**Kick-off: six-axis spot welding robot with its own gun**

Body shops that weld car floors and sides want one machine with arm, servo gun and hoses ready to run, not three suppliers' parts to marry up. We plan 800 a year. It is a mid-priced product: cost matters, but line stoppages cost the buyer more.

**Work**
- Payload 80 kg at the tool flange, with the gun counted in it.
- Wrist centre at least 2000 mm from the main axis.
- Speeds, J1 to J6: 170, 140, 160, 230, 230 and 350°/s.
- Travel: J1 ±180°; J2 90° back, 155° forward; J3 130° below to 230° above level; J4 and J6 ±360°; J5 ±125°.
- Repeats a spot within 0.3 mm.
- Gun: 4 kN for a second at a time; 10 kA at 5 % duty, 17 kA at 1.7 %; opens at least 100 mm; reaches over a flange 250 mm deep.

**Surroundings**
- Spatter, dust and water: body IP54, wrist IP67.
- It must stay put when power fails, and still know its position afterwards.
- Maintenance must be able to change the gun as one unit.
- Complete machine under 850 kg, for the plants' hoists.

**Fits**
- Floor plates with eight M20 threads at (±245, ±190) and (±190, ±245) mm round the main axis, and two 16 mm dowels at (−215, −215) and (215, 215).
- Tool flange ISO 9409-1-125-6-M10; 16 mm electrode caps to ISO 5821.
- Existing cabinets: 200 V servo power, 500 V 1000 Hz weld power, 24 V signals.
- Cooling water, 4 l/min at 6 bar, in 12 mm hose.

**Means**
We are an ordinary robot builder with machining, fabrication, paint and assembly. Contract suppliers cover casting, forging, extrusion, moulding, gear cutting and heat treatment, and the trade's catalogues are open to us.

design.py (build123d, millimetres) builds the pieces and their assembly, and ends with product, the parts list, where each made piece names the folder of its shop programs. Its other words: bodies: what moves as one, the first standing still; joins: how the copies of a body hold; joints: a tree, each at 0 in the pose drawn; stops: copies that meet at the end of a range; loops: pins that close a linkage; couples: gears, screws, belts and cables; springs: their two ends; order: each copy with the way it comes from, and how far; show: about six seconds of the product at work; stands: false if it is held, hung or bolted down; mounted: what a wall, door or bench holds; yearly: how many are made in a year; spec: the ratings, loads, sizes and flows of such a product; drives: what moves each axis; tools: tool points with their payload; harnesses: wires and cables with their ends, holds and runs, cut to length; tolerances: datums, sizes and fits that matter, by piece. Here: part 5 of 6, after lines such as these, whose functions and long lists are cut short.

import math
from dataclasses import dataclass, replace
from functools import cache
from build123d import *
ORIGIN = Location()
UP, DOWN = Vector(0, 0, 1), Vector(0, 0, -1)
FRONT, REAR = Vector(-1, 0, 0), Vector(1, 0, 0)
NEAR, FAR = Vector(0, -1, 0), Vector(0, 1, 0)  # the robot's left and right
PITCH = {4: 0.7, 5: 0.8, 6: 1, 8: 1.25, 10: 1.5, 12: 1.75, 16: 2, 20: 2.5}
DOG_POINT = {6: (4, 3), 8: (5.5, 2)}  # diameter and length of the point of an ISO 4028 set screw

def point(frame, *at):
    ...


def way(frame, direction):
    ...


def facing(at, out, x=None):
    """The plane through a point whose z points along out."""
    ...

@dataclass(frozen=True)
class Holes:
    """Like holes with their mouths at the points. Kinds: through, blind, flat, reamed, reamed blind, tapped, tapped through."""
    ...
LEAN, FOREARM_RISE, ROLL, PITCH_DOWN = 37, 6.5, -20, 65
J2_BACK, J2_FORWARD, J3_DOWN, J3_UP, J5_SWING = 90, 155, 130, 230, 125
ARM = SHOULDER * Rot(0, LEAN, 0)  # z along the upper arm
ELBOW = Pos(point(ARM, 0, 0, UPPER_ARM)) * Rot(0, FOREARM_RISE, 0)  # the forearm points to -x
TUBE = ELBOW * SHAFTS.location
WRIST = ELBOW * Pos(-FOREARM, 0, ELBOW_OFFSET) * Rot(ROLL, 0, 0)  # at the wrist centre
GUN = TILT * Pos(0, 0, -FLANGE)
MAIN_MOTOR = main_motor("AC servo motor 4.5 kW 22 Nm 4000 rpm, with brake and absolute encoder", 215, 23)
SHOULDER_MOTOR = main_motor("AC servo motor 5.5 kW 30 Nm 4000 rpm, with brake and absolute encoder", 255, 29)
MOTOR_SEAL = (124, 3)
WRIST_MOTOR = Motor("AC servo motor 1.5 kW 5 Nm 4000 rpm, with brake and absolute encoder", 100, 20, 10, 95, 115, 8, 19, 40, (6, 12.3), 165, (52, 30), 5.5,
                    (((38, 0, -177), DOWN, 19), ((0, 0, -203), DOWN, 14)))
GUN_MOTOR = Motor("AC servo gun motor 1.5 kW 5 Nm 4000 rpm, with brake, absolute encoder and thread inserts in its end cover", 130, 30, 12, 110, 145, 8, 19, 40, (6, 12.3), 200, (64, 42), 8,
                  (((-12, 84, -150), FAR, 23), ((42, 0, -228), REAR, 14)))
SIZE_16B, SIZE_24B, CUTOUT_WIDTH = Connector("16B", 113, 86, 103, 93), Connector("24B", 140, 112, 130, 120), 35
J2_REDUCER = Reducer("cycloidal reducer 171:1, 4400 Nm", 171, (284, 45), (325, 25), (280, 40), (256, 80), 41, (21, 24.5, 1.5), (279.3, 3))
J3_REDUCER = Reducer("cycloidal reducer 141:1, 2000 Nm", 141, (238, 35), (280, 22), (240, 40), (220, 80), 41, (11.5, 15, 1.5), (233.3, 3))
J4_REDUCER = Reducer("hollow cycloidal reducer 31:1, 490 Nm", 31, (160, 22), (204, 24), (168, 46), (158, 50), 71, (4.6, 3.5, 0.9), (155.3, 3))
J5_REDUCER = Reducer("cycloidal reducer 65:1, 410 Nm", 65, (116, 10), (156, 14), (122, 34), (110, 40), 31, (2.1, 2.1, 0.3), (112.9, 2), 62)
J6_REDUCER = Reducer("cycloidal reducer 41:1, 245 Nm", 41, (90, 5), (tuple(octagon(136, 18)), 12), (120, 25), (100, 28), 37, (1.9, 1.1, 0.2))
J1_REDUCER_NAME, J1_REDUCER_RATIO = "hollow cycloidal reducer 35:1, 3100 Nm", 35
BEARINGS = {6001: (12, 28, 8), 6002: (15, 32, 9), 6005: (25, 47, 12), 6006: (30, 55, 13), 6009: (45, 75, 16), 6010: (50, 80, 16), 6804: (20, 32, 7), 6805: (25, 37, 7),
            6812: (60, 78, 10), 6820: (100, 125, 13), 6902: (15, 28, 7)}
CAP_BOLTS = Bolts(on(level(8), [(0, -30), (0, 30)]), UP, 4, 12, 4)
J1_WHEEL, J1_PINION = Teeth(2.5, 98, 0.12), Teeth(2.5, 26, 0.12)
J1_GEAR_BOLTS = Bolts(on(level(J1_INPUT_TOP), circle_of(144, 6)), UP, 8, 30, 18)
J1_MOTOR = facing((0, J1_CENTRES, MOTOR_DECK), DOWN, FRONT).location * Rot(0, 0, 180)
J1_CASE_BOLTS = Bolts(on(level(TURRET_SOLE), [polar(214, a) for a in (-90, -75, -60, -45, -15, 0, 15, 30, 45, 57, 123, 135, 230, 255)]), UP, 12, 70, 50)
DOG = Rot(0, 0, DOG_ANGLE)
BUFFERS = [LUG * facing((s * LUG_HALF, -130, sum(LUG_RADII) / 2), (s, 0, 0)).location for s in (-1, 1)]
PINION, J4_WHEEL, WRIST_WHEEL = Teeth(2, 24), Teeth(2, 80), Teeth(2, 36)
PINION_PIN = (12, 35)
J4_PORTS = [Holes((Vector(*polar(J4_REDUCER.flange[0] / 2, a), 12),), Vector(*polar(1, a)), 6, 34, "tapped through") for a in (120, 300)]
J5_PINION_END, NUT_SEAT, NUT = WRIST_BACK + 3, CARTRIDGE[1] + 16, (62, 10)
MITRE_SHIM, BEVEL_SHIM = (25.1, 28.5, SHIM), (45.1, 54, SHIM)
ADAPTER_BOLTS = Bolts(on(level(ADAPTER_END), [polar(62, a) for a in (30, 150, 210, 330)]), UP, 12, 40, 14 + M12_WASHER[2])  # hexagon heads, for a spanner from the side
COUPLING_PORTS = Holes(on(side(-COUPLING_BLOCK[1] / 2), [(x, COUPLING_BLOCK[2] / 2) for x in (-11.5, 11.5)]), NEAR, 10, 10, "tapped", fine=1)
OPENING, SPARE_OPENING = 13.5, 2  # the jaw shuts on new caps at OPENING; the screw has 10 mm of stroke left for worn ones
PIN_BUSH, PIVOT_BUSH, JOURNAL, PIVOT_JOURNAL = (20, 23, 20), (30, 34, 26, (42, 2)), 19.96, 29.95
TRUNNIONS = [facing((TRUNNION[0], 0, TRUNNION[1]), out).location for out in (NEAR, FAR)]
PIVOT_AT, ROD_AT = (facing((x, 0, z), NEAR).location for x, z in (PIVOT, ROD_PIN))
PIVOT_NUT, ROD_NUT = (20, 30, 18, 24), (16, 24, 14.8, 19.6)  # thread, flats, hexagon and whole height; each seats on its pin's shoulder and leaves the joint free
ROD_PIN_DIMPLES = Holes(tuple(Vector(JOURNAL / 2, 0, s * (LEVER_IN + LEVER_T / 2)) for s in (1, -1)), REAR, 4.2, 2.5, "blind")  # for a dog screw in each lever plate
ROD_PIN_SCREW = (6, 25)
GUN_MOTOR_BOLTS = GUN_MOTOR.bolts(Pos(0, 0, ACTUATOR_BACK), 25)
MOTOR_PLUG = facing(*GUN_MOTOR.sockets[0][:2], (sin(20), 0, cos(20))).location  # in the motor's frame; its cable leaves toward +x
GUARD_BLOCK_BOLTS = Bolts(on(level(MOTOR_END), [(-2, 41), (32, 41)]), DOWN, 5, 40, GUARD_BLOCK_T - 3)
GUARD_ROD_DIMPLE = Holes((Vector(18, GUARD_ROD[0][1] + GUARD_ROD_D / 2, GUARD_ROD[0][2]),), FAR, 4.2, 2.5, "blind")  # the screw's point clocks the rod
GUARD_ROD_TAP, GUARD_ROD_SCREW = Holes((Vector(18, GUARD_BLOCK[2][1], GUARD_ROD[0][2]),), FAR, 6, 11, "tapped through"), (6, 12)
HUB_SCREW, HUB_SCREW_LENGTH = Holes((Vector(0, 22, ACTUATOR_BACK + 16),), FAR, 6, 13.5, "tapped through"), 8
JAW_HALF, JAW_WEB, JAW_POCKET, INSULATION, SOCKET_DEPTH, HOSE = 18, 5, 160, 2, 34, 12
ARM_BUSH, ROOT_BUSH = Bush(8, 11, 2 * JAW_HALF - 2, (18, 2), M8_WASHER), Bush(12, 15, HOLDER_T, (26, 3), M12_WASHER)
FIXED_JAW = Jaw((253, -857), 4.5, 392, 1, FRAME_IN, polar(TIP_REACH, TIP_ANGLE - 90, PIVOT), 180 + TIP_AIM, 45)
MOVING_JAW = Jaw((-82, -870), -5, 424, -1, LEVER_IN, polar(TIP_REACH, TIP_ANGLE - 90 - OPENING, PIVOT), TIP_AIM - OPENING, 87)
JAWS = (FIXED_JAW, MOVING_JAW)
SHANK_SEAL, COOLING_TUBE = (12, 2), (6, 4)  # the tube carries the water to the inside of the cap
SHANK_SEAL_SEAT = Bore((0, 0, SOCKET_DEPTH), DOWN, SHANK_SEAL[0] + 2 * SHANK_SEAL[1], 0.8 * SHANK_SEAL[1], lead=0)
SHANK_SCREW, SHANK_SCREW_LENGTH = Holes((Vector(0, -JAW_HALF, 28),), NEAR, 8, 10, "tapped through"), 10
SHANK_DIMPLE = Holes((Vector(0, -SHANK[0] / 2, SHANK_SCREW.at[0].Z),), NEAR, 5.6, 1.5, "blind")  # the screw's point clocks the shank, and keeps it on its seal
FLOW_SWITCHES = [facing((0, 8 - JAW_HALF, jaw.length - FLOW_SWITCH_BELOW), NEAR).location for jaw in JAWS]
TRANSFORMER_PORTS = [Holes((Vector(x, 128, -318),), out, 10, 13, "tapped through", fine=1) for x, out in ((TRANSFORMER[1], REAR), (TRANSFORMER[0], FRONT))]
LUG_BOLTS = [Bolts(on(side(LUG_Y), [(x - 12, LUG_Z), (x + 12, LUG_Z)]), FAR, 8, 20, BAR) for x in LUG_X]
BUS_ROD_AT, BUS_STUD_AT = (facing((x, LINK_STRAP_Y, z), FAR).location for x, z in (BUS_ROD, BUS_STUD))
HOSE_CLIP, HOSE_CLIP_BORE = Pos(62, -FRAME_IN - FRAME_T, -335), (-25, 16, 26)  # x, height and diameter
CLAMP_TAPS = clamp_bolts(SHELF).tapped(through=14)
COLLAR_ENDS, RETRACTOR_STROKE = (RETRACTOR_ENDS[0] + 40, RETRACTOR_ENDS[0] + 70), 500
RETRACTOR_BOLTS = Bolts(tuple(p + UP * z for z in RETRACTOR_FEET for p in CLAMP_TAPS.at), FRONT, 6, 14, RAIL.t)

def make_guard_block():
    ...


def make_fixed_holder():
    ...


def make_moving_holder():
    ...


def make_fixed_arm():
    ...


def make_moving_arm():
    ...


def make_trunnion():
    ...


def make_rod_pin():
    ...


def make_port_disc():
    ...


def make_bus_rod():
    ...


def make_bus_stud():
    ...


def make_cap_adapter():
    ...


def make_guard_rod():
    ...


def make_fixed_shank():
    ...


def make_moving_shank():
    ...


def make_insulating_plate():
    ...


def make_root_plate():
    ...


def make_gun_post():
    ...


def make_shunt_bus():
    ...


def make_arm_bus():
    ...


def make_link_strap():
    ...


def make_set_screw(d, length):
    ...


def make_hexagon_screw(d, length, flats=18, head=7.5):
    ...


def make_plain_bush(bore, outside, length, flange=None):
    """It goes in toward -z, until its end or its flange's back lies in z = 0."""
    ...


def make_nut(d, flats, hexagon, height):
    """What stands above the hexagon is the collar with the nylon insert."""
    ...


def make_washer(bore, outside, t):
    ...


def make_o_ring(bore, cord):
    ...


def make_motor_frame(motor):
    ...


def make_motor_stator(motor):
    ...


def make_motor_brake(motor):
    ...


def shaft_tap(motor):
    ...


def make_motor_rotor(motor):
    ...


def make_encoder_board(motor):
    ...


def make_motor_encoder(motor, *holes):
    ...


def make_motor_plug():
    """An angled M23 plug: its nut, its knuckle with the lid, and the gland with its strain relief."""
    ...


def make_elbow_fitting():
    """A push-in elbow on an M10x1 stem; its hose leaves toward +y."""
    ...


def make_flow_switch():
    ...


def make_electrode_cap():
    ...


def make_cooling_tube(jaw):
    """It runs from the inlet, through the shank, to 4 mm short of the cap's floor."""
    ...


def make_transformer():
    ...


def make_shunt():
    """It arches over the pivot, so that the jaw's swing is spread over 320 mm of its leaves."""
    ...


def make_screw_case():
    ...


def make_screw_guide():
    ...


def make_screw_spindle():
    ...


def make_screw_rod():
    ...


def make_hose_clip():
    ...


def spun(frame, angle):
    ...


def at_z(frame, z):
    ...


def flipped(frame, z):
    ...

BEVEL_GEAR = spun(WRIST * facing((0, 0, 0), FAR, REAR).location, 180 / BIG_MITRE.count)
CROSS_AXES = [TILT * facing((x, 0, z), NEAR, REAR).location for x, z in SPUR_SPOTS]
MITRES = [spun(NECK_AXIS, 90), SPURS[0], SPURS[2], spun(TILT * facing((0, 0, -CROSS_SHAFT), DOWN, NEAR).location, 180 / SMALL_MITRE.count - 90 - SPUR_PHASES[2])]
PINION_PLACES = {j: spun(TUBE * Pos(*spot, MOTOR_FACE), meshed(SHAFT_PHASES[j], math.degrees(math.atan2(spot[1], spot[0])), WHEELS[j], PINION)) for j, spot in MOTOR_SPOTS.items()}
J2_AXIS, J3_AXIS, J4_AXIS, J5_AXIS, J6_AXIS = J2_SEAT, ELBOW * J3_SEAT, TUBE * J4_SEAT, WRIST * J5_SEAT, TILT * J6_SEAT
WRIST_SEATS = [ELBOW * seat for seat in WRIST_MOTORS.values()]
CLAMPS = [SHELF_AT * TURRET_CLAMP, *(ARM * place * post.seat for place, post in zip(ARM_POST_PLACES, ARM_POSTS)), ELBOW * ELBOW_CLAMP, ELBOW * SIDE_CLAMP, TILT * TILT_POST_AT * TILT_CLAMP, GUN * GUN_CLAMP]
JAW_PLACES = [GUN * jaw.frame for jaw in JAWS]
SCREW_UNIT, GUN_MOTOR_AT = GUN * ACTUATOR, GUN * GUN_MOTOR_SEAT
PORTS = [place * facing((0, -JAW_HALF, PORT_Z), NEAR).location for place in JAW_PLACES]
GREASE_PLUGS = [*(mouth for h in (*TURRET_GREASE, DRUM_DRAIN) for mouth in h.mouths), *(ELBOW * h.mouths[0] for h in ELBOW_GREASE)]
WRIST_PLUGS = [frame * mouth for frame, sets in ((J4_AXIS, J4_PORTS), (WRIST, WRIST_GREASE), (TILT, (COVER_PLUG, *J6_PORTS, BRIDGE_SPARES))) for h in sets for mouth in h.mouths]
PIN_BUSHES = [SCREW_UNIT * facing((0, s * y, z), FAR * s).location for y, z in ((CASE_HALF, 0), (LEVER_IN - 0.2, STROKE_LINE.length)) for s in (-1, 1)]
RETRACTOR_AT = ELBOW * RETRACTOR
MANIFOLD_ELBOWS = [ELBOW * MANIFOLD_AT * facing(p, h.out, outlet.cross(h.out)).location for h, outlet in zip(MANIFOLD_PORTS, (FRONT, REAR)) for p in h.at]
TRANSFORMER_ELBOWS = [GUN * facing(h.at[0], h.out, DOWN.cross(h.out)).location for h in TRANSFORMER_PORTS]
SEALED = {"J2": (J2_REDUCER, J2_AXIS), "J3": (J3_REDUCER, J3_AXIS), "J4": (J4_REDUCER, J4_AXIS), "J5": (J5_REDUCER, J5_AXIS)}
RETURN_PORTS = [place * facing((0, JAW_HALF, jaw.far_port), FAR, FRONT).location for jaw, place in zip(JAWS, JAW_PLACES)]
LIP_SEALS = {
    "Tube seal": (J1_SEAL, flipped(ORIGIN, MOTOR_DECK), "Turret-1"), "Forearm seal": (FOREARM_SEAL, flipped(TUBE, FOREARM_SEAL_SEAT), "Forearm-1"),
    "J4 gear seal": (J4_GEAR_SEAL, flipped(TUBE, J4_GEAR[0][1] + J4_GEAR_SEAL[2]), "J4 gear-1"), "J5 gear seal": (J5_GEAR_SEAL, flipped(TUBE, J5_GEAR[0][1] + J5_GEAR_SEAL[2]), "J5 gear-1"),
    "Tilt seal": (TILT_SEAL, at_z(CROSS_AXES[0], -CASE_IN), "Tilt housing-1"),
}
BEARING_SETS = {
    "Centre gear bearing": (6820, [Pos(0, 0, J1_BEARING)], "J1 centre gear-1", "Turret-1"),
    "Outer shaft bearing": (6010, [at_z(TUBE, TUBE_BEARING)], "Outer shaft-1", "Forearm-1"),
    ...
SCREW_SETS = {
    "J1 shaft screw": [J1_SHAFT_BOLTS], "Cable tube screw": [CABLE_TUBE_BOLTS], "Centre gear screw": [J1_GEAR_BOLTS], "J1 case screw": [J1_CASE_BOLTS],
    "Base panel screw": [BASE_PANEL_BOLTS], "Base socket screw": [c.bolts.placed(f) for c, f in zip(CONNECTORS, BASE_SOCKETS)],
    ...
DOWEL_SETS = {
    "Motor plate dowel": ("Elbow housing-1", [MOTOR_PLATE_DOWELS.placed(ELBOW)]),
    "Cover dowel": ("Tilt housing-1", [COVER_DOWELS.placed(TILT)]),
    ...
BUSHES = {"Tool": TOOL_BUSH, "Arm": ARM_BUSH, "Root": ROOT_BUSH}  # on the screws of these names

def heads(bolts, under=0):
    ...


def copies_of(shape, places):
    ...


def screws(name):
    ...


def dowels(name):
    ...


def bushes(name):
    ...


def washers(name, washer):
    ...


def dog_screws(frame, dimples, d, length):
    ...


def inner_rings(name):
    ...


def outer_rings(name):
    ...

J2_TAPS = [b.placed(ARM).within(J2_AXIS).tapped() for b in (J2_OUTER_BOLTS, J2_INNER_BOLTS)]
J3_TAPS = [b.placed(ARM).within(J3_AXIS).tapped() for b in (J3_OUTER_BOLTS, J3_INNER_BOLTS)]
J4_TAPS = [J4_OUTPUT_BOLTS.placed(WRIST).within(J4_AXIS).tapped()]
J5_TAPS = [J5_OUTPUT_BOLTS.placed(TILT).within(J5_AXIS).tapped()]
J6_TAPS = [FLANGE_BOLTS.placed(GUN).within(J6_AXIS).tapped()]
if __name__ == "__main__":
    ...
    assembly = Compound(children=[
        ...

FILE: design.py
        *dowels("Pivot dowel"),  # Pivot dowel
        GUN * at_z(PIVOT_AT, -73) * make_washer(21, 37, 3),  # Pivot washer-1
        GUN * flipped(PIVOT_AT, -73) * make_nut(*PIVOT_NUT),  # Pivot nut-1
        GUN * ROD_AT * make_rod_pin(),  # Rod pin-1
        *dog_screws(GUN * ROD_AT, ROD_PIN_DIMPLES, *ROD_PIN_SCREW),  # Rod pin screw
        *copies_of(make_plain_bush(*PIN_BUSH), PIN_BUSHES),  # Pin bush
        GUN * at_z(ROD_AT, -58) * make_washer(17, 30, 3),  # Rod washer-1
        GUN * flipped(ROD_AT, -58) * make_nut(*ROD_NUT),  # Rod nut-1
        *copies_of(make_trunnion(), [GUN * f for f in TRUNNIONS]),  # Trunnion
        SCREW_UNIT * make_screw_case(),  # Screw unit case-1
        SCREW_UNIT * make_screw_guide(),  # Screw unit guide-1
        SCREW_UNIT * make_screw_spindle(),  # Screw unit spindle-1
        SCREW_UNIT * facing((0, GUN_MOTOR.shaft / 2 + HUB_SCREW_LENGTH, HUB_SCREW.at[0].Z), FAR).location * make_set_screw(HUB_SCREW.d, HUB_SCREW_LENGTH),  # Hub screw-1
        SCREW_UNIT * make_screw_rod(),  # Screw unit rod-1
        GUN_MOTOR_AT * make_motor_frame(GUN_MOTOR),  # Gun motor frame-1
        GUN_MOTOR_AT * make_motor_stator(GUN_MOTOR),  # Gun motor stator-1
        GUN_MOTOR_AT * make_motor_brake(GUN_MOTOR),  # Gun motor brake-1
        GUN_MOTOR_AT * make_motor_encoder(GUN_MOTOR, GUARD_BLOCK_BOLTS.tapped()),  # Gun motor encoder-1
        GUN_MOTOR_AT * make_encoder_board(GUN_MOTOR),  # Gun motor board-1
        GUN_MOTOR_AT * make_motor_rotor(GUN_MOTOR),  # Gun motor rotor-1
        GUN_MOTOR_AT * MOTOR_PLUG * make_motor_plug(),  # Gun motor plug-1
        GUN_MOTOR_AT * make_guard_block(),  # Guard block-1
        GUN_MOTOR_AT * make_guard_rod(),  # Guard rod-1
        *dog_screws(GUN_MOTOR_AT, GUARD_ROD_DIMPLE, *GUARD_ROD_SCREW),  # Guard rod screw
        JAW_PLACES[0] * make_fixed_holder(),  # Fixed holder-1
        JAW_PLACES[1] * make_moving_holder(),  # Moving holder-1
        *dowels("Fixed holder dowel"),  # Fixed holder dowel
        *dowels("Moving holder dowel"),  # Moving holder dowel
        JAW_PLACES[0] * make_fixed_arm(),  # Fixed arm-1
        JAW_PLACES[1] * make_moving_arm(),  # Moving arm-1
        *copies_of(make_insulating_plate(), [f * Pos(36 * jaw.outer, JAW_HALF, jaw.length - 19) for jaw, f in zip(JAWS, JAW_PLACES)]),  # Insulating plate
        *copies_of(make_root_plate(), [spun(at_z(f, jaw.length), 90 - 90 * jaw.outer) for jaw, f in zip(JAWS, JAW_PLACES)]),  # Root plate
        *bushes("Arm"),  # Arm bush
        *washers("Arm", ARM_BUSH.washer),  # Arm washer
        *bushes("Root"),  # Root bush
        *washers("Root", ROOT_BUSH.washer),  # Root washer
        JAW_PLACES[0] * make_fixed_shank(),  # Fixed shank-1
        JAW_PLACES[1] * make_moving_shank(),  # Moving shank-1
        JAW_PLACES[0] * make_cooling_tube(FIXED_JAW),  # Fixed cooling tube-1
        JAW_PLACES[1] * make_cooling_tube(MOVING_JAW),  # Moving cooling tube-1
        *copies_of(make_o_ring(*SHANK_SEAL), [at_z(f, SOCKET_DEPTH + SHANK_SEAL_SEAT.depth / 2) for f in JAW_PLACES]),  # Shank seal
        *[screw for f in JAW_PLACES for screw in dog_screws(f, SHANK_DIMPLE, SHANK_SCREW.d, SHANK_SCREW_LENGTH)],  # Shank screw
        *copies_of(make_cap_adapter(), [f * jaw.electrode for jaw, f in zip(JAWS, JAW_PLACES)]),  # Cap adapter
        *copies_of(make_electrode_cap(), [f * jaw.electrode for jaw, f in zip(JAWS, JAW_PLACES)]),  # Electrode cap
        *copies_of(make_port_disc(), PORTS),  # Port disc
        *copies_of(make_elbow_fitting(), [at_z(f, 4) for f in PORTS]),  # Arm fitting
        *copies_of(make_elbow_fitting(), [*RETURN_PORTS, *TRANSFORMER_ELBOWS, *MANIFOLD_ELBOWS]),  # Elbow fitting
        *copies_of(make_flow_switch(), [f * switch for f, switch in zip(JAW_PLACES, FLOW_SWITCHES)]),  # Flow switch
        GUN * make_transformer(),  # Transformer-1
        GUN * make_shunt_bus(),  # Shunt bus-1
        GUN * make_arm_bus(),  # Arm bus-1
        GUN * BUS_ROD_AT * make_bus_rod(),  # Bus rod-1
        GUN * make_link_strap(),  # Link strap-1
        GUN * BUS_STUD_AT * make_bus_stud(),  # Bus stud-1
        GUN * make_shunt(),  # Shunt-1
        GUN * HOSE_CLIP * make_hose_clip(),  # Hose clip-1
        GUN * make_gun_post(),  # Gun post-1
        *inner_rings("Centre gear bearing"),  # Centre gear bearing inner ring
        *outer_rings("Centre gear bearing"),  # Centre gear bearing outer ring
        *inner_rings("Outer shaft bearing"),  # Outer shaft bearing inner ring
        *outer_rings("Outer shaft bearing"),  # Outer shaft bearing outer ring
        *inner_rings("Middle shaft bearing"),  # Middle shaft bearing inner ring
        *outer_rings("Middle shaft bearing"),  # Middle shaft bearing outer ring
        *inner_rings("Inner shaft bearing"),  # Inner shaft bearing inner ring
        *outer_rings("Inner shaft bearing"),  # Inner shaft bearing outer ring
        *inner_rings("Tail bearing"),  # Tail bearing inner ring
        *outer_rings("Tail bearing"),  # Tail bearing outer ring
        *inner_rings("Nose bearing"),  # Nose bearing inner ring
        *outer_rings("Nose bearing"),  # Nose bearing outer ring
        *inner_rings("Pinion bearing"),  # Pinion bearing inner ring
        *outer_rings("Pinion bearing"),  # Pinion bearing outer ring
        *inner_rings("Bevel gear bearing"),  # Bevel gear bearing inner ring
        *outer_rings("Bevel gear bearing"),  # Bevel gear bearing outer ring
        *inner_rings("Cartridge bearing"),  # Cartridge bearing inner ring
        *outer_rings("Cartridge bearing"),  # Cartridge bearing outer ring
        *inner_rings("Upper mitre bearing"),  # Upper mitre bearing inner ring
        *outer_rings("Upper mitre bearing"),  # Upper mitre bearing outer ring
        *inner_rings("Lower mitre bearing"),  # Lower mitre bearing inner ring
        *outer_rings("Lower mitre bearing"),  # Lower mitre bearing outer ring
        *inner_rings("Tilt bearing"),  # Tilt bearing inner ring
        *outer_rings("Tilt bearing"),  # Tilt bearing outer ring
        *inner_rings("Idler bearing"),  # Idler bearing inner ring
        *outer_rings("Idler bearing"),  # Idler bearing outer ring
        *inner_rings("Cover bearing"),  # Cover bearing inner ring
        *outer_rings("Cover bearing"),  # Cover bearing outer ring
        *screws("J1 shaft screw"),  # J1 shaft screw
        *screws("Cable tube screw"),  # Cable tube screw
        *screws("Centre gear screw"),  # Centre gear screw
        *screws("J1 case screw"),  # J1 case screw
        *screws("Base panel screw"),  # Base panel screw
        *screws("Base socket screw"),  # Base socket screw
        *screws("Tray screw"),  # Tray screw
        *screws("Earth screw"),  # Earth screw
        *screws("Input gear screw"),  # Input gear screw
        *screws("Manifold screw"),  # Manifold screw
        *screws("Harness post screw"),  # Harness post screw
        *screws("Battery case screw"),  # Battery case screw
        *screws("Battery cap screw"),  # Battery cap screw
        *screws("J1 motor screw"),  # J1 motor screw
        *screws("J2 motor screw"),  # J2 motor screw
        *screws("J2 case screw"),  # J2 case screw
        *screws("Tie plate screw"),  # Tie plate screw
        *screws("Guard screw"),  # Guard screw
        *screws("Guide screw"),  # Guide screw
        *screws("Shelf screw"),  # Shelf screw
        *screws("Stop block screw"),  # Stop block screw
        *screws("J2 outer screw"),  # J2 outer screw
        *screws("J2 inner screw"),  # J2 inner screw
        *screws("J3 outer screw"),  # J3 outer screw
        *screws("J3 inner screw"),  # J3 inner screw
        *screws("Bridge screw"),  # Bridge screw
        *screws("Harness plate screw"),  # Harness plate screw
        *screws("J3 case screw"),  # J3 case screw
        *screws("J3 motor screw"),  # J3 motor screw
        *screws("Forearm screw"),  # Forearm screw
        *screws("Motor plate screw"),  # Motor plate screw
        *screws("Wrist motor screw"),  # Wrist motor screw
        *screws("Elbow panel screw"),  # Elbow panel screw
        *screws("Elbow socket screw"),  # Elbow socket screw
        *screws("Harness arm screw"),  # Harness arm screw
        *screws("Elbow post screw"),  # Elbow post screw
        *screws("Rail screw"),  # Rail screw
        *screws("Outrigger screw"),  # Outrigger screw
        *screws("Retractor screw"),  # Retractor screw
        *screws("Clamp screw"),  # Clamp screw
        *screws("J4 case screw"),  # J4 case screw
        *screws("J4 output screw"),  # J4 output screw
        *screws("J5 case screw"),  # J5 case screw
        *screws("J5 output screw"),  # J5 output screw
        *screws("Link screw"),  # Link screw
        *screws("Cover screw"),  # Cover screw
        *screws("J6 case screw"),  # J6 case screw
        *screws("Flange screw"),  # Flange screw
        *screws("Tool screw"),  # Tool screw
        *copies_of(make_hexagon_screw(ADAPTER_BOLTS.d, ADAPTER_BOLTS.length), heads(ADAPTER_BOLTS.placed(GUN))),  # Adapter screw
        *screws("Top plate screw"),  # Top plate screw
        *screws("Fixed holder screw"),  # Fixed holder screw
        *screws("Moving holder screw"),  # Moving holder screw
        *screws("Arm screw"),  # Arm screw
        *screws("Root screw"),  # Root screw
        *screws("Trunnion screw"),  # Trunnion screw
        *screws("Gun motor screw"),  # Gun motor screw
        *screws("Transformer screw"),  # Transformer screw
        *screws("Lug screw"),  # Lug screw
        *screws("Bus rod screw"),  # Bus rod screw
        *screws("Bus stud screw"),  # Bus stud screw
        *screws("Shunt screw"),  # Shunt screw
        *screws("Shunt arm screw"),  # Shunt arm screw
        *screws("Flow switch screw"),  # Flow switch screw
        *screws("Hose clip screw"),  # Hose clip screw
        *screws("Gun post screw"),  # Gun post screw
        *screws("J1 pinion screw"),  # J1 pinion screw
        *screws("Pinion screw"),  # Pinion screw
        *screws("Zero plate screw"),  # Zero plate screw
        *screws("Floor screw"),  # Floor screw
        *screws("Harness cover screw"),  # Harness cover screw
        *screws("Blanking screw"),  # Blanking screw
        *screws("Shank clamp screw"),  # Shank clamp screw
        *screws("Lead bracket screw"),  # Lead bracket screw
        *screws("Arm post screw"),  # Arm post screw
        *screws("Tilt post screw"),  # Tilt post screw
        *screws("Guard block screw"),  # Guard block screw
        *screws("Coupling block screw"),  # Coupling block screw
    ])

# ---------------------------------------------------------------- the product

YELLOW, DARK, BLACK, RED, ZINC, ALLOY = "#f2cd0c paint", "#45484c paint", "#1b1b1d paint", "#c8201e plastic", "zinc steel", "aluminium"
GEAR_STEEL, SHAFT_STEEL, SHEET_STEEL, WROUGHT, CAST_ALLOY = "case-hardening steel 16MnCr5", "alloy steel 42CrMo4", "structural steel S355", "aluminium 6061-T6", "aluminium A356"


def plain(value):
    if isinstance(value, dict):
        return {key: plain(item) for key, item in value.items()}
    if isinstance(value, (list, tuple, Vector)):
        return [plain(item) for item in value]
    return round(value, 5) if isinstance(value, float) else value


def made(material, finish, *names):
    return {name: {"folder": name.lower().replace(" ", "_"), "material": material, "finish": finish} for name in names}


def bought(name, grams, material, finish, *holes, **more):
    threads = [thread for h in holes for thread in (h.threads() if isinstance(h, Holes) else [h])]
    return {"bought": name, "grams": round(grams, 1 if grams < 1 else None), "material": material, "finish": finish, **({"threads": threads} if threads else {}), **more}


def stem(d, pitch, length):
    return {"male": True, "d": d, "pitch": pitch, "from": [0, 0, 0], "to": [0, 0, -length]}


def dog_screw_piece(d, length):
    return bought(f"set screw with dog point ISO 4028 M{d}x{length}", d * d * length / 200, "steel", "blackened steel", {**stem(d, PITCH[d], 0), "from": [0, 0, length], "to": [0, 0, DOG_POINT[d][1]]})


def motor_pieces(name, motor, frame=(), cover=()):
    shares = {"frame": (280, "aluminium", BLACK, *frame), "stator": (370, "steel", "copper"), "rotor": (200, "steel", "steel", shaft_tap(motor)), "brake": (120, "steel", "steel"),
              "encoder": (29, "PA6-GF30", RED, *cover), "board": (0.8, "FR4", "green plastic")}
    return {f"{name} {part}": bought(motor.name, motor.kg * share, *rest) for part, (share, *rest) in shares.items()}


def reducer_pieces(joint, reducer, taps, finish=BLACK, ports=()):
    return {f"{joint} reducer case": bought(reducer.name, reducer.kg[0] * 1000, "steel", finish, *ports),
            f"{joint} reducer output": bought(reducer.name, reducer.kg[1] * 1000, "steel", "blackened steel", *taps),
            f"{joint} reducer input": bought(reducer.name, reducer.kg[2] * 1000, "steel", "steel")}


def ring_piece(size, share):
    bore, outside, width = BEARINGS[size]
    seals = "-2RS" if size in (6002, 6006) else ""  # these lie behind lip seals, and bring their own grease
    if bore <= 25 and not seals:
        return {"bought": f"BEARING {size}"}
    return bought(f"ball bearing {size}{seals}, {bore} x {outside} x {width}", share * 0.0044 * (outside ** 2 - bore ** 2) * width, "bearing steel 100Cr6", "steel")


CLAMP_NAME, CONNECTOR_NAME = "dress pack clamp, hinged, with steel thread inserts and trumpet sleeve", "heavy-duty connector, size {}, with keyed modular inserts, M40 gland and locking levers"
SCREW_UNIT_NAME, RETRACTOR_NAME, BATTERY_NAME = "roller screw actuator 15 kN, lead 4, stroke 60, with keyed hub", f"dress pack retractor, stroke {RETRACTOR_STROKE}, spring 60 to 160 N, with steel thread inserts", "battery case for 4 R20 cells, 6 V, with 0.5 A fuse"
PLUG_THREAD = stem(GUN_MOTOR.sockets[0][2], 1, 9)
PIECES = {
    **made("cast iron", DARK, "Base"), **made("ductile iron", YELLOW, "Turret", "Upper arm"),
    **made(CAST_ALLOY, YELLOW, "Elbow housing", "Forearm", "Wrist body", "Tilt housing"),
    **made(WROUGHT, YELLOW, "Motor plate", "Wrist cover", "Link plate"), **made(WROUGHT, "#2b2c2f aluminium", "Gun adapter"),
    **made(WROUGHT, ALLOY, "Base floor", "Guard block", "Top plate", "Fixed holder", "Moving holder", "Pivot sleeve", "Port disc"), **made("aluminium 7075-T6", ALLOY, "Side plate", "Lever plate"),
    **made(GEAR_STEEL, "steel", "J1 centre gear", "J1 pinion", "J4 pinion", "J5 pinion", "J6 pinion", "J4 gear", "J5 gear", "J6 gear", "Bevel pinion", "Bevel gear", "Mitre gear", "Spur shaft", "Idler"),
    **made(SHAFT_STEEL, "steel", "Outer shaft", "Middle shaft", "Inner shaft", "Rod pin", "Trunnion"), **made(SHAFT_STEEL, "blackened steel", "Pivot pin"),
    **made("steel C45", "blackened steel", "Cable tube", "Tool flange", "Inner spacer", "Outer spacer"), **made("steel C45", YELLOW, "Stop block"),
    **made(SHEET_STEEL, DARK, "Base panel", "Neck pad"),
    **made(SHEET_STEEL, YELLOW, "Tie plate", "Guard plate", "Zero plate", "Shelf", "Harness plate", "Harness cover", "Harness guard", "Harness arm", "Lead bracket"),
    **made(SHEET_STEEL, ZINC, "Cable guide", "Clamp bridge", "Elbow panel", "Cable tray", "Harness post", "Lower post", "Upper post", "Guard rod"),
    **made(SHEET_STEEL, BLACK, "Elbow post", "Tilt post", "Gun post"), **made(SHEET_STEEL, "#6f7d6a paint", "Retractor rail", "Outrigger"), **made("brass C360", "brass", "Manifold"), **made("rubber NBR", "black rubber", "Cover gasket"),
    **made("copper", "copper", "Fixed arm", "Moving arm", "Fixed shank", "Moving shank", "Cap adapter"),  # aged CuCrZr, 400 MPa proof: plain copper would bend at the shanks
    **made("copper", "copper", "Shunt bus", "Arm bus", "Bus rod", "Link strap", "Bus stud"),
    **made("phenolic laminate", "#5a3a22 plastic", "Insulating disc", "Insulating plate", "Root plate", "Dowel bush"),
    **motor_pieces("Main motor", MAIN_MOTOR), **motor_pieces("Shoulder motor", SHOULDER_MOTOR), **motor_pieces("Wrist motor", WRIST_MOTOR),
    **motor_pieces("Gun motor", GUN_MOTOR, [{**PLUG_THREAD, "from": MOTOR_PLUG.position, "to": point(MOTOR_PLUG, *PLUG_THREAD["to"])}], [GUARD_BLOCK_BOLTS.tapped()]),
    "Gun motor plug": bought("angled M23 power plug, 6 pins, with gland and strain relief", 190, "aluminium", "#77716a paint", {**PLUG_THREAD, "male": False}),
    "J1 reducer shaft": bought(J1_REDUCER_NAME, 28000, "steel", "blackened steel"),
    "J1 reducer case": bought(J1_REDUCER_NAME, 29000, "steel", BLACK, J1_CASE_BOLTS.tapped()),
    "J1 reducer input": bought(J1_REDUCER_NAME, 5000, "steel", "steel", J1_GEAR_BOLTS.tapped()),
    **reducer_pieces("J2", J2_REDUCER, J2_TAPS), **reducer_pieces("J3", J3_REDUCER, J3_TAPS), **reducer_pieces("J4", J4_REDUCER, J4_TAPS, ports=J4_PORTS),
    **reducer_pieces("J5", J5_REDUCER, J5_TAPS), **reducer_pieces("J6", J6_REDUCER, J6_TAPS, YELLOW),
    **{f"{name} {kind} ring": ring_piece(size, share) for name, (size, *_) in BEARING_SETS.items() for kind, share in (("inner", 0.4), ("outer", 0.6))},
    **{name: {"bought": f"ISO4762 M{sets[0].d}x{sets[0].length}", "finish": "blackened steel"} for name, sets in SCREW_SETS.items()},
    "Adapter screw": {"bought": "ISO4017 M12x40", "finish": ZINC}, "Adapter washer": {"bought": "ISO7089 M12"}, "Arm screw": {"bought": "ISO4762 M8x60", "finish": ZINC},
    "Neck pad screw": {"bought": "ISO10642 M4x12"}, "Hub screw": {"bought": "ISO4026 M6x8"},
    "Shank screw": dog_screw_piece(SHANK_SCREW.d, SHANK_SCREW_LENGTH), "Rod pin screw": dog_screw_piece(*ROD_PIN_SCREW), "Guard rod screw": dog_screw_piece(*GUARD_ROD_SCREW),
    "Pinion pin": {"bought": "ISO2338 {}x{}".format(*PINION_PIN)},
    **{f"{name} washer": bought("hardened shaft end washer {:g} x {:g} x {:g}".format(*motor.end_washer), grams, "steel", "blackened steel") for name, motor, grams in (("J1 pinion", MAIN_MOTOR, 47), ("Pinion", WRIST_MOTOR, 11))},
    **{f"{name} shim": bought("ground steel shim {:.0f} x {:g}, 0.3 to 0.7 thick as the mesh asks".format(*size), grams, "steel", "steel") for name, size, grams in (("Mitre", MITRE_SHIM, 0.6), ("Bevel", BEVEL_SHIM, 2.7))},
    "Pin bush": bought("steel-backed PTFE bush {} x {} x {}".format(*PIN_BUSH), 15, "steel", "bronze"), "Pivot bush": bought("steel-backed PTFE flanged bush {} x {} x {}".format(*PIVOT_BUSH), 46, "steel", "bronze"),
    "Tool dowel": {"bought": "ISO2338 10x30"}, **{name: {"bought": f"ISO2338 {sets[0].d}x{sets[0].length}"} for name, (_, sets) in DOWEL_SETS.items()},
    **{f"{name} bush": bought(f"insulating shoulder bush for M{bush.d}", bush.d / 2, "phenolic laminate", "#5a3a22 plastic") for name, bush in BUSHES.items()},
    **{f"{name} washer": {"bought": f"ISO7089 M{bush.d}"} for name, bush in BUSHES.items()}, "Earth washer": {"bought": "ISO7089 M8"}, "Union nut": {"bought": "ISO4035 M16x1", "finish": "brass"},
    "Pivot washer": {"bought": "ISO7089 M20"}, "Pivot nut": {"bought": "ISO10511 M20x1.5"}, "Rod washer": {"bought": "ISO7089 M16"}, "Rod nut": {"bought": "ISO7040 M16"},
    "Lock nut": bought("self-locking bearing nut M45x1.5", 110, "steel", "steel", Holes((UP * NUT[1],), UP, 45, NUT[1], fine=1.5)),
    **{name: bought("lip seal {} x {} x {}".format(*size), size[1] * size[2] / 20, "rubber NBR", "black rubber") for name, (size, *_) in LIP_SEALS.items()},
    "Wrist plug": bought("grease plug M6 with bonded seal", 2, "steel", "blackened steel", stem(6, 1, 4)), "Grease plug": bought("grease plug M10x1 with bonded seal", 8, "steel", "blackened steel", stem(10, 1, 8)),
    **{f"{joint} seal": {"bought": "ORING {}x{}".format(*reducer.seal)} for joint, (reducer, _) in SEALED.items()}, "Motor seal": {"bought": "ORING {}x{}".format(*MOTOR_SEAL)},
    "Shank seal": {"bought": "ORING {}x{}".format(*SHANK_SEAL), "material": "rubber EPDM"},
    **{f"{name} cooling tube": bought("PTFE tube 6 x 4, cut to length", 7, "PTFE", "white plastic", flexible=True) for name in ("Fixed", "Moving")},
    "Buffer": bought("urethane stop buffer 25 x 10 on an M6 stud", 8, "TPU", "black rubber", stem(6, 1, 10)),
    **{name: bought(CONNECTOR_NAME.format(connector.size), grams, "aluminium", "#6c6b64 paint")
       for name, connector, grams in (("Power socket", SIZE_24B, 370), ("Power hood", SIZE_24B, 480), ("Socket", SIZE_16B, 290), ("Hood", SIZE_16B, 390),
                                      ("Angled hood", SIZE_16B, 350), ("Side hood", SIZE_16B, 390))},
    "Battery case": bought(BATTERY_NAME, 140, "ABS", "black plastic", CAP_BOLTS.tapped()), "Battery cap": bought(BATTERY_NAME, 30, "ABS", "black plastic"),
    "Cell": bought("alkaline cell R20 1.5 V", 140, "steel", ZINC),
    "Water union": bought("bulkhead union M16x1 for hose 12", 70, "brass", "brass", stem(16, 1, 22)),
    "Clamp": bought(CLAMP_NAME, 330, "PA6-GF30", "black plastic", CLAMP_TAPS),
    "Clamp sleeve": bought(CLAMP_NAME, 170, "PA6", RED), "Cable sleeve": bought(CLAMP_NAME, 240, "PA6", RED),
    "Retractor": bought(RETRACTOR_NAME, 2600, "PA6-GF30", "black plastic", RETRACTOR_BOLTS.tapped()), "Retractor mouth": bought(RETRACTOR_NAME, 60, "PA6", "#9a9a94 plastic"),
    "Retractor spring": bought(RETRACTOR_NAME, 700, "spring steel", "steel"), "Retractor collar": bought(RETRACTOR_NAME, 40, "PA6", "black plastic"),
    "Screw unit case": bought(SCREW_UNIT_NAME, 4600, "aluminium", ALLOY, GUN_MOTOR_BOLTS.tapped()),
    "Screw unit guide": bought(SCREW_UNIT_NAME, 350, "aluminium", BLACK),
    "Screw unit spindle": bought(SCREW_UNIT_NAME, 2200, "steel", "steel", HUB_SCREW), "Screw unit rod": bought(SCREW_UNIT_NAME, 1700, "steel", "chrome"),
    "Transformer": bought("MFDC welding transformer 90 kVA 1000 Hz, 500 V to 9 V, with rectifier, thermostat and current coil, water cooled", 16000, "copper", "#9a9da1 paint",
                          *(b.tapped(through=20) for b in LUG_BOLTS), *TRANSFORMER_PORTS),
    "Shunt": bought("laminated copper shunt 36 x 12, of 60 leaves, formed to a loop", 1550, "copper", "copper"),
    "Electrode cap": bought("electrode cap ISO 5821 B 16 x 23, CuCrZr", 28, "copper", "copper"),
    **{name: bought(f"swivel push-in elbow for hose {d}, M10x1 with thread sealant", 45, "brass", "nickel", stem(10, 1, 12)) for name, d in (("Arm fitting", 8), ("Elbow fitting", HOSE))},
    "Flow switch": bought("water flow switch 24 V, 4 l/min", 220, "brass", "nickel"),
    "Coupling block": bought("manifold block, two ports M10x1", 350, "aluminium", "#8f1d1d paint", COUPLING_PORTS),
    "Coupling": bought("self-sealing quick coupling, M10x1", 45, "brass", "brass", stem(10, 1, 9)),
    "Hose clip": bought("P-clip 26", 18, "aluminium", ALLOY),
}


def first(*names):
    return [f"{name}-1" for name in names]


def numbered(name, *numbers):
    return [f"{name}-{n}" for n in numbers]


def screw_copies(name, *picked):
    """The copies of a set of screws, or of the picked joints of that set."""
    joints = [k for k, bolts in enumerate(SCREW_SETS[name]) for _ in bolts.at]
    return [f"{name}-{n}" for n, k in enumerate(joints, 1) if not picked or k in picked]


def all_screws(*names):
    return [copy for name in names for copy in screw_copies(name)]


def stack_copies(name, kind, *picked):
    """The bushes or washers of a set of insulated screws."""
    return [copy.replace("screw", kind) for copy in screw_copies(f"{name} screw", *picked)]


def dowel_copies(name, *picked):
    joints = [k for k, pins in enumerate(DOWEL_SETS[name][1]) for _ in pins.at]
    return [f"{name}-{n}" for n, k in enumerate(joints, 1) if not picked or k in picked]


def motor_case(name, n=1):
    return [f"{name} {part}-{n}" for part in ("frame", "stator", "brake", "encoder", "board")]


def clamp_copies(*numbers):
    sleeves = [*numbered("Clamp sleeve", 1, 2, 3, 4, 5, 6), "Cable sleeve-1"]
    return [copy for n in numbers for copy in (f"Clamp-{n}", sleeves[n - 1], *screw_copies("Clamp screw", n - 1))]


def jaw_copies(n):
    return [*(f"{name}-{n}" for name in ("Insulating plate", "Root plate", "Shank screw", "Shank seal", "Cap adapter", "Electrode cap", "Port disc", "Flow switch", "Arm fitting", "Elbow fitting")),
            *(copy for name in ("Arm", "Root") for kind in ("bush", "washer", "screw") for copy in stack_copies(name, kind, n - 1)), *screw_copies("Flow switch screw", n - 1),
            *screw_copies("Shank clamp screw", n - 1)]


SOCKETS, HOODS = ["Power socket-1", *numbered("Socket", 1, 2, 3, 4)], ["Power hood-1", *numbered("Hood", 1, 2), *first("Angled hood", "Side hood")]
BODIES = {
    "base": first("Base"),
    "turret": [*first("Turret", "J1 reducer case", "Zero plate", "Tie plate", "Guard plate", "Cable guide", "Shelf", "Stop block", "J2 reducer case", "J2 seal"), *numbered("Motor seal", 1, 2),
               *numbered("Grease plug", 1, 2, 3, 4), *motor_case("Main motor"), *motor_case("Shoulder motor"), *clamp_copies(1),
               *all_screws("Zero plate screw", "J1 case screw", "J1 motor screw", "J2 motor screw", "J2 case screw", "Tie plate screw", "Guard screw", "Guide screw", "Shelf screw", "Stop block screw")],
    "J1 centre gear": [*first("J1 centre gear", "J1 reducer input"), *all_screws("Centre gear screw")],
    "J1 rotor": first("Main motor rotor", "J1 pinion", "J1 pinion washer", "J1 pinion screw"),
    "J2 rotor": first("Shoulder motor rotor", "J2 reducer input", "Input gear screw"),
    "upper arm": [*first("Upper arm", "J2 reducer output", "J3 reducer output", "Harness cover", "Harness guard", "Lower post", "Upper post"),
                  *(c for name in ("Buffer", "Clamp bridge", "Harness plate") for c in numbered(name, 1, 2)), *clamp_copies(2, 3),
                  *all_screws("J2 outer screw", "J2 inner screw", "J3 outer screw", "J3 inner screw", "Bridge screw", "Harness plate screw", "Harness cover screw", "Arm post screw")],
    "forearm": [*first("Elbow housing", "Forearm", "J3 reducer case", "J4 reducer case", "Elbow panel", "Motor plate", "Harness arm", "Elbow post", "Retractor rail", "Outrigger", "Retractor", "Retractor mouth",
                       "Retractor spring", "Pinion pin", "Manifold", "Harness post", "Lead bracket", "J3 seal", "J4 seal"), "Motor seal-3", *numbered("Grease plug", 5, 6, 7, 8), *numbered("Wrist plug", 1, 2),
                *numbered("Elbow fitting", 5, 6, 7, 8), *SOCKETS[3:], *HOODS[3:], *motor_case("Main motor", 2), *(c for n in (1, 2, 3) for c in motor_case("Wrist motor", n)),
                *clamp_copies(4, 5), *all_screws("J3 case screw", "J3 motor screw", "Forearm screw", "Motor plate screw", "Wrist motor screw", "Elbow panel screw", "Elbow socket screw", "Harness arm screw",
                                                 "Elbow post screw", "Rail screw", "Outrigger screw", "Retractor screw", "J4 case screw", "Manifold screw", "Harness post screw", "Blanking screw", "Lead bracket screw")],
    "collar": first("Retractor collar"),
    "J3 rotor": ["Main motor rotor-2", "J3 reducer input-1", "Input gear screw-2"],
    **{f"J{j} rotor": [f"Wrist motor rotor-{j - 3}", f"J{j} pinion-1", f"Pinion washer-{j - 3}", f"Pinion screw-{j - 3}"] for j in (4, 5, 6)},
    "outer shaft": first("Outer shaft", "J4 gear", "J4 reducer input"),
    "middle shaft": first("Middle shaft", "J5 gear", "Bevel pinion", "Bevel shim", "Inner spacer", "Lock nut"),
    "inner shaft": first("Inner shaft", "J6 gear", "Mitre gear", "Mitre shim"),
    "wrist": [*first("Wrist body", "J4 reducer output", "J5 reducer case", "J5 seal", "Outer spacer"), *numbered("Wrist plug", 3, 4), *numbered("Neck pad", 1, 2), *numbered("Neck pad screw", 1, 2, 3, 4),
              *all_screws("J4 output screw", "J5 case screw")],
    "bevel gear": [*first("Bevel gear", "J5 reducer input"), "Bevel shim-2"],
    "upper cross shaft": ["Mitre gear-2", "Mitre shim-2", "Spur shaft-1"], "idler": ["Idler-1"], "lower cross shaft": ["Mitre gear-3", "Mitre shim-3", "Spur shaft-2"],
    "J6 input": ["Mitre gear-4", "Mitre shim-4", "J6 reducer input-1"],
    "tilt": [*first("Tilt housing", "Wrist cover", "Cover gasket", "Link plate", "J5 reducer output", "J6 reducer case", "Tilt post"), *numbered("Wrist plug", 5, 6, 7, 8, 9), *clamp_copies(6),
             *all_screws("J5 output screw", "Link screw", "Cover screw", "J6 case screw", "Tilt post screw")],

    "gun": [*first("Tool flange", "J6 reducer output", "Tool dowel", "Dowel bush", "Insulating disc", "Gun adapter", "Top plate", "Pivot pin", "Pivot washer", "Pivot nut", "Fixed holder", "Fixed arm", "Fixed shank",
                   "Fixed cooling tube", "Transformer", "Shunt bus", "Arm bus", "Bus rod", "Link strap", "Bus stud", "Shunt", "Hose clip", "Gun post", "Coupling block"),
            *numbered("Coupling", 1, 2), *numbered("Side plate", 1, 2), *numbered("Trunnion", 1, 2), *numbered("Elbow fitting", 3, 4),
            *jaw_copies(1), *clamp_copies(7), *stack_copies("Tool", "bush"), *stack_copies("Tool", "washer"), *stack_copies("Adapter", "washer"),
            *all_screws("Flange screw", "Tool screw", "Adapter screw", "Top plate screw", "Fixed holder screw", "Trunnion screw", "Transformer screw", "Lug screw", "Bus rod screw", "Shunt screw",
                        "Bus stud screw", "Hose clip screw", "Gun post screw", "Coupling block screw")],
    "moving jaw": [*first("Moving arm", "Moving holder", "Moving shank", "Moving cooling tube", "Pivot sleeve", "Rod pin", "Rod washer", "Rod nut"), *numbered("Lever plate", 1, 2), *numbered("Pivot bush", 1, 2), *jaw_copies(2),
                   *numbered("Rod pin screw", 1, 2), *all_screws("Moving holder screw", "Shunt arm screw")],
    "actuator": [*first("Screw unit case", "Screw unit guide", "Gun motor plug", "Guard block", "Guard rod", "Guard rod screw"), *numbered("Pin bush", 1, 2), *motor_case("Gun motor"),
                 *all_screws("Gun motor screw", "Guard block screw")],
    "rod": ["Screw unit rod-1", *numbered("Pin bush", 3, 4)],
    "gun rotor": first("Gun motor rotor", "Screw unit spindle", "Hub screw"),
}
RING_SEATS = [(f"{name} {kind} ring-{k + 1}", seat if isinstance(seat, str) else seat[k])
              for name, (_, places, *seats) in BEARING_SETS.items() for kind, seat in zip(("inner", "outer"), seats) for k in range(len(places))]
DOWEL_SEATS = [(copy, seat) for name, (seat, _) in DOWEL_SETS.items() for copy in dowel_copies(name)]
SEAL_SEATS = [(f"{name}-1", seat) for name, (*_, seat) in LIP_SEALS.items()]
for fitted, fitted_into in RING_SEATS + DOWEL_SEATS + SEAL_SEATS:
    next(copies for copies in BODIES.values() if fitted_into in copies).append(fitted)


def ring_join(copy):
    """Each bearing has one tight ring, its inner one but for the tilt bearing; the other is held by retaining compound."""
    return "press" if ("inner ring" in copy) != copy.startswith("Tilt") else "glue"


# Screws go in with thread locker; the joint faces of the grease rooms that have no ring or gasket, and the screws that reach into those rooms, with liquid sealant
JOINS = [*([*pair, ring_join(pair[0])] for pair in RING_SEATS), *([*pair, "press"] for pair in DOWEL_SEATS + SEAL_SEATS),
         ["Tool dowel-1", "Tool flange-1", "press"], ["Dowel bush-1", "Gun adapter-1", "press"], ["Pinion pin-1", "Elbow housing-1", "press"],
         ["J1 pinion-1", "Main motor rotor-1", "press"], *([f"J{j} pinion-1", f"Wrist motor rotor-{j - 3}", "press"] for j in (4, 5, 6)),
         *([f"{name} {part}-1", f"{name} arm-1", join] for name in ("Fixed", "Moving") for part, join in (("cooling tube", "press"), ("shank", "clamp"))), ["Mitre gear-4", "J6 reducer input-1", "press"],
         *([f"{name}-{n}", "Pivot sleeve-1", "press"] for name in ("Lever plate", "Pivot bush") for n in (1, 2)),
         *([f"Pin bush-{n}", f"Screw unit {part}-1", "press"] for n, part in enumerate(("case", "case", "rod", "rod"), 1)),
         *([f"Cap adapter-{n}", other, "press"] for n, shank_copy in enumerate(first("Fixed shank", "Moving shank"), 1) for other in (shank_copy, f"Electrode cap-{n}")),
         *([*first(*pair), "press"] for pair in (("J4 gear", "Outer shaft"), ("J5 gear", "Middle shaft"), ("J6 gear", "Inner shaft"), ("J4 reducer input", "Outer shaft"), ("J5 reducer input", "Bevel gear")))]


def hinge(name, parent, child, frame, travel=None, axis=UP):
    return {"name": name, "type": "hinge", "on": parent, "moves": child, "at": frame.position, "axis": way(frame, axis), **({"range": travel} if travel else {})}


def spinner(body, parent, frame):
    return hinge(body, parent, body, frame)


JOINTS = [
    hinge("J1", "base", "turret", ORIGIN, [-180, 180]),
    hinge("J2", "turret", "upper arm", ARM, [-J2_FORWARD - LEAN, J2_BACK - LEAN], FAR),
    hinge("J3", "upper arm", "forearm", ELBOW, [-J3_DOWN - FOREARM_RISE, J3_UP - FOREARM_RISE], FAR),  # counted from the horizontal; the controller keeps the forearm off the turret
    hinge("J4", "forearm", "wrist", WRIST, [-360 - ROLL, 360 - ROLL], REAR),
    hinge("J5", "wrist", "tilt", WRIST, [PITCH_DOWN - J5_SWING, PITCH_DOWN + J5_SWING], FAR),
    hinge("J6", "tilt", "gun", GUN, [-360, 360]),
    hinge("gun", "gun", "moving jaw", GUN * PIVOT_AT, [-SPARE_OPENING, OPENING]),
    hinge("actuator swing", "gun", "actuator", GUN * TRUNNIONS[0]),
    {"name": "rod", "type": "slide", "on": "actuator", "moves": "rod", "at": SCREW_UNIT.position, "axis": way(SCREW_UNIT, UP)},
    spinner("gun rotor", "actuator", SCREW_UNIT),
    {"name": "retractor", "type": "slide", "on": "forearm", "moves": "collar", "at": RETRACTOR_AT.position, "axis": way(RETRACTOR_AT, UP), "range": [0, RETRACTOR_STROKE]},
    spinner("J1 centre gear", "turret", ORIGIN), spinner("J1 rotor", "turret", J1_MOTOR), spinner("J2 rotor", "turret", J2_AXIS), spinner("J3 rotor", "forearm", J3_AXIS),
    spinner("outer shaft", "forearm", TUBE), spinner("middle shaft", "wrist", TUBE), spinner("inner shaft", "forearm", TUBE),
    *(spinner(f"J{j} rotor", "forearm", place) for j, place in PINION_PLACES.items()),
    spinner("bevel gear", "wrist", BEVEL_GEAR), spinner("upper cross shaft", "tilt", CROSS_AXES[0]), spinner("idler", "tilt", CROSS_AXES[1]), spinner("lower cross shaft", "tilt", CROSS_AXES[2]),
    spinner("J6 input", "tilt", J6_AXIS),
]


def couple(follower, driver, ratio, *between, unit=False):
    return {"follows": follower, "drive": driver, "ratio": ratio, "between": list(between), **({"unit": True} if unit else {})}


def reduction(follower, joint, ratio, other="output"):
    return couple(follower, joint, ratio, f"{joint} reducer input-1", f"{joint} reducer {other}-1", unit=True)


SCREW_LEAD = 4
# The J5 and J6 motors also turn with J4, and the J6 motor with J5; each couple gives the share of its own axis only
COUPLES = [
    reduction("J1 centre gear", "J1", -J1_REDUCER_RATIO, "shaft"), couple("J1 rotor", "J1 centre gear", J1_WHEEL.count / J1_PINION.count, "J1 pinion-1", "J1 centre gear-1"),
    reduction("J2 rotor", "J2", -J2_REDUCER.ratio), reduction("J3 rotor", "J3", J3_REDUCER.ratio),
    reduction("outer shaft", "J4", -J4_REDUCER.ratio), couple("J4 rotor", "outer shaft", -J4_WHEEL.count / PINION.count, "J4 pinion-1", "J4 gear-1"),
    reduction("bevel gear", "J5", J5_REDUCER.ratio), couple("middle shaft", "bevel gear", 1, "Bevel pinion-1", "Bevel gear-1"),
    couple("J5 rotor", "middle shaft", -WRIST_WHEEL.count / PINION.count, "J5 pinion-1", "J5 gear-1"),
    reduction("J6 input", "J6", -J6_REDUCER.ratio), couple("lower cross shaft", "J6 input", -1, "Mitre gear-3", "Mitre gear-4"),
    couple("idler", "lower cross shaft", -1, "Idler-1", "Spur shaft-2"), couple("upper cross shaft", "idler", -1, "Spur shaft-1", "Idler-1"),
    couple("inner shaft", "upper cross shaft", 1, "Mitre gear-1", "Mitre gear-2"), couple("J6 rotor", "inner shaft", -WRIST_WHEEL.count / PINION.count, "J6 pinion-1", "J6 gear-1"),
    couple("gun rotor", "rod", -360 / SCREW_LEAD, "Screw unit spindle-1", "Screw unit rod-1", unit=True),
]


def drive(joint, motor, n, rated, peak, speed, **more):
    return {"joint": joint, "by": [f"{motor} stator-{n}", f"{motor} rotor-{n}"], "rated": rated, "peak": peak, "speed": speed, "brake": True, **more}


# The gun is the payload: the ratings are for 80 kg on the flange, not for the gun and 80 kg more. At 2025 N m the gun presses with 4 kN, for a second at a time
DRIVES = [drive("J1", "Main motor", 1, 2400, 7000, 170), drive("J2", "Shoulder motor", 1, 4350, 9500, 140), drive("J3", "Main motor", 2, 2000, 4500, 160),
          drive("J4", "Wrist motor", 1, 380, 1000, 230), drive("J5", "Wrist motor", 2, 380, 1000, 230, **{"with": "J4"}), drive("J6", "Wrist motor", 3, 200, 600, 350, **{"with": "J5"}),
          drive("gun", "Gun motor", 1, 1080, 2460, 72)]


def put(copies, frame=None, direction=UP, travel=60):
    step = {"put": [copies] if isinstance(copies, str) else copies}
    return step if frame is None else {**step, "from": way(frame, direction), "travel": travel}


def screw_in(name, *picked):
    return [put(screw_copies(name, k), ORIGIN, bolts.out, bolts.length + 2) for k, bolts in enumerate(SCREW_SETS[name]) if not picked or k in picked]


def pin_in(name):
    return [put(dowel_copies(name, k), ORIGIN, pins.out, pins.length) for k, pins in enumerate(DOWEL_SETS[name][1])]


def plug_in(kind, *numbers):
    return [put(f"{kind} plug-{n}", (GREASE_PLUGS if kind == "Grease" else WRIST_PLUGS)[n - 1], UP, 12) for n in numbers]


def screw_in_insulated(name, k):
    out = SCREW_SETS[f"{name} screw"][k].out
    return [put(stack_copies(name, "bush", k), ORIGIN, out, BUSHES[name].length + 2), put(stack_copies(name, "washer", k), ORIGIN, out, 10), *screw_in(f"{name} screw", k)]


def group(name, steps, frame, direction, travel):
    return [{"group": name, "steps": steps}, put("@" + name, frame, direction, travel)]


def bearing(name, n, frame, direction, travel):
    return put([f"{name} inner ring-{n}", f"{name} outer ring-{n}"], frame, direction, travel)


def motor_copies(name, n=1):
    return [*motor_case(name, n), f"{name} rotor-{n}"]


def reducer_copies(joint):
    return first(*(f"{joint} reducer {part}" for part in ("case", "output", "input")))


def geared_motor(joint, name, n, seat):
    """The pinion is warmed and slid on over its key, and an end screw holds it."""
    seal, pinion_name, k = ([put("Motor seal-1", seat, UP, 65)], "J1 pinion", 0) if joint == "J1" else ([], "Pinion", n - 1)
    return group(f"{joint} motor", [put(motor_copies(name, n)), *seal, put(f"{joint} pinion-1", seat, UP, 70), put(stack_copies(pinion_name, "washer", k), seat, UP, 70),
                                    put(screw_copies(f"{pinion_name} screw", k), seat, UP, 80)], seat, DOWN, 150)


def mitre_steps(n, bearings, count):
    return [put(f"Mitre gear-{n}"), put(f"Mitre shim-{n}", MITRES[n - 1], UP, 30), *(bearing(bearings, k + 1, MITRES[n - 1], UP, 30) for k in range(count))]


def coaxial_motor(joint, name, n, k):
    return [*group(f"{joint} motor", [put(motor_copies(name, n)), put(f"Motor seal-{k + 2}", ORIGIN, NEAR, 65)], ORIGIN, FAR, 150), *screw_in(f"{joint} motor screw"),
            put(screw_copies("Input gear screw", k), ORIGIN, NEAR, 165)]


def sealed_reducer(joint, travel):
    return [*group(f"{joint} reducer", [put(reducer_copies(joint)), {"put": [f"{joint} seal-1"], "in_place": "opened"}], SEALED[joint][1], UP, travel), *screw_in(f"{joint} case screw")]


def fit_clamp(n):
    return [put(clamp_copies(n)[:2], CLAMPS[n - 1], REAR, 30), *screw_in("Clamp screw", n - 1)]


def fit_jaw(n, name):
    frame, tip = JAW_PLACES[n - 1], JAW_PLACES[n - 1] * JAWS[n - 1].electrode
    return [put(f"{name} arm-1"), put(f"Shank seal-{n}", frame, DOWN, 40), put(f"{name} shank-1", frame, DOWN, 40), put(f"Shank screw-{n}", frame, NEAR, 15), *screw_in("Shank clamp screw", n - 1),
            {"put": [f"{name} cooling tube-1"], "in_place": "threaded"}, put(f"Cap adapter-{n}", tip, UP, 35), put(f"Electrode cap-{n}", tip, UP, 12),
            put(f"Port disc-{n}", frame, NEAR, 10), put(f"Arm fitting-{n}", frame, NEAR, 15), put(f"Elbow fitting-{n}", frame, FAR, 15), put(f"Flow switch-{n}", frame, NEAR, 20),
            *screw_in("Flow switch screw", n - 1), put(f"Insulating plate-{n}", frame, FAR, 10), put(f"Root plate-{n}", frame, UP, 10), put(f"{name} holder-1", frame, FAR, 70),
            *pin_in(f"{name} holder dowel"), *screw_in_insulated("Arm", n - 1), *screw_in_insulated("Root", n - 1)]


BASE_STEPS = [
    put("Base-1"), put("Base floor-1", ORIGIN, DOWN, 15), *screw_in("Floor screw"), put("Cable tube-1", ORIGIN, UP, 40), *screw_in("Cable tube screw"),
    put(first("J1 reducer shaft", "J1 reducer case", "J1 reducer input"), ORIGIN, UP, 170), *screw_in("J1 shaft screw"),
    put("J1 centre gear-1", ORIGIN, UP, 100), *screw_in("Centre gear screw"), bearing("Centre gear bearing", 1, ORIGIN, UP, 50),
    put("Turret-1", ORIGIN, UP, 110), *screw_in("J1 case screw"), put("Tube seal-1", ORIGIN, UP, 35), {"put": ["Zero plate-1"], "path": [FRONT * 27, FAR * 400]}, *screw_in("Zero plate screw"),
    *geared_motor("J1", "Main motor", 1, J1_MOTOR), *screw_in("J1 motor screw"), put("Stop block-1", DOG, REAR, 30), *screw_in("Stop block screw"),
    *sealed_reducer("J2", 130), *coaxial_motor("J2", "Shoulder motor", 1, 0), *plug_in("Grease", 1, 2, 3, 4),
    put("Tie plate-1", ORIGIN, NEAR, 20), *screw_in("Tie plate screw"), put("Guard plate-1", ORIGIN, UP, 20), *screw_in("Guard screw"), put("Cable guide-1", ORIGIN, FAR, 20), *screw_in("Guide screw"),
    *group("shelf", [put("Shelf-1"), *fit_clamp(1)], ORIGIN, UP, 20), *screw_in("Shelf screw"),
]
ARM_STEPS = [
    *group("upper arm", [put("Upper arm-1"), *(put(f"Buffer-{n}", ARM * f, UP, 15) for n, f in enumerate(BUFFERS, 1))], ORIGIN, NEAR, 90), *screw_in("J2 outer screw"), *screw_in("J2 inner screw"),
    *group("elbow", [put("Elbow housing-1"), *sealed_reducer("J3", 130), *coaxial_motor("J3", "Main motor", 2, 1), *plug_in("Grease", 5, 6, 7, 8),
                     put("Pinion pin-1", TUBE, UP, 40), bearing("Nose bearing", 1, TUBE, DOWN, 85)], ORIGIN, FAR, 60),
    *screw_in("J3 outer screw"), *screw_in("J3 inner screw"),
    *group("forearm", [put("Forearm-1"), put("Forearm seal-1", TUBE, DOWN, 35), bearing("Outer shaft bearing", 1, TUBE, DOWN, 30), put("Outer shaft-1", TUBE, UP, 540), put("J4 gear-1", TUBE, DOWN, 50),
                       bearing("Middle shaft bearing", 1, TUBE, DOWN, 30), put("J4 gear seal-1", TUBE, DOWN, 12), put("Middle shaft-1", TUBE, UP, 590), put("J5 gear-1", TUBE, DOWN, 40),
                       bearing("Inner shaft bearing", 1, TUBE, DOWN, 22), put("J5 gear seal-1", TUBE, DOWN, 12), put("Inner shaft-1", TUBE, UP, 690), put("J6 gear-1", TUBE, DOWN, 45),
                       bearing("Tail bearing", 1, TUBE, DOWN, 15)], TUBE, UP, 125),
    *screw_in("Forearm screw"), *pin_in("Motor plate dowel"), put("Motor plate-1", TUBE, DOWN, 20), *screw_in("Motor plate screw"),
    *(step for j in (4, 5, 6) for step in geared_motor(f"J{j}", "Wrist motor", j - 3, WRIST_SEATS[j - 4])), *screw_in("Wrist motor screw"),
    *sealed_reducer("J4", 260), *plug_in("Wrist", 1, 2), *screw_in("Blanking screw"),
]
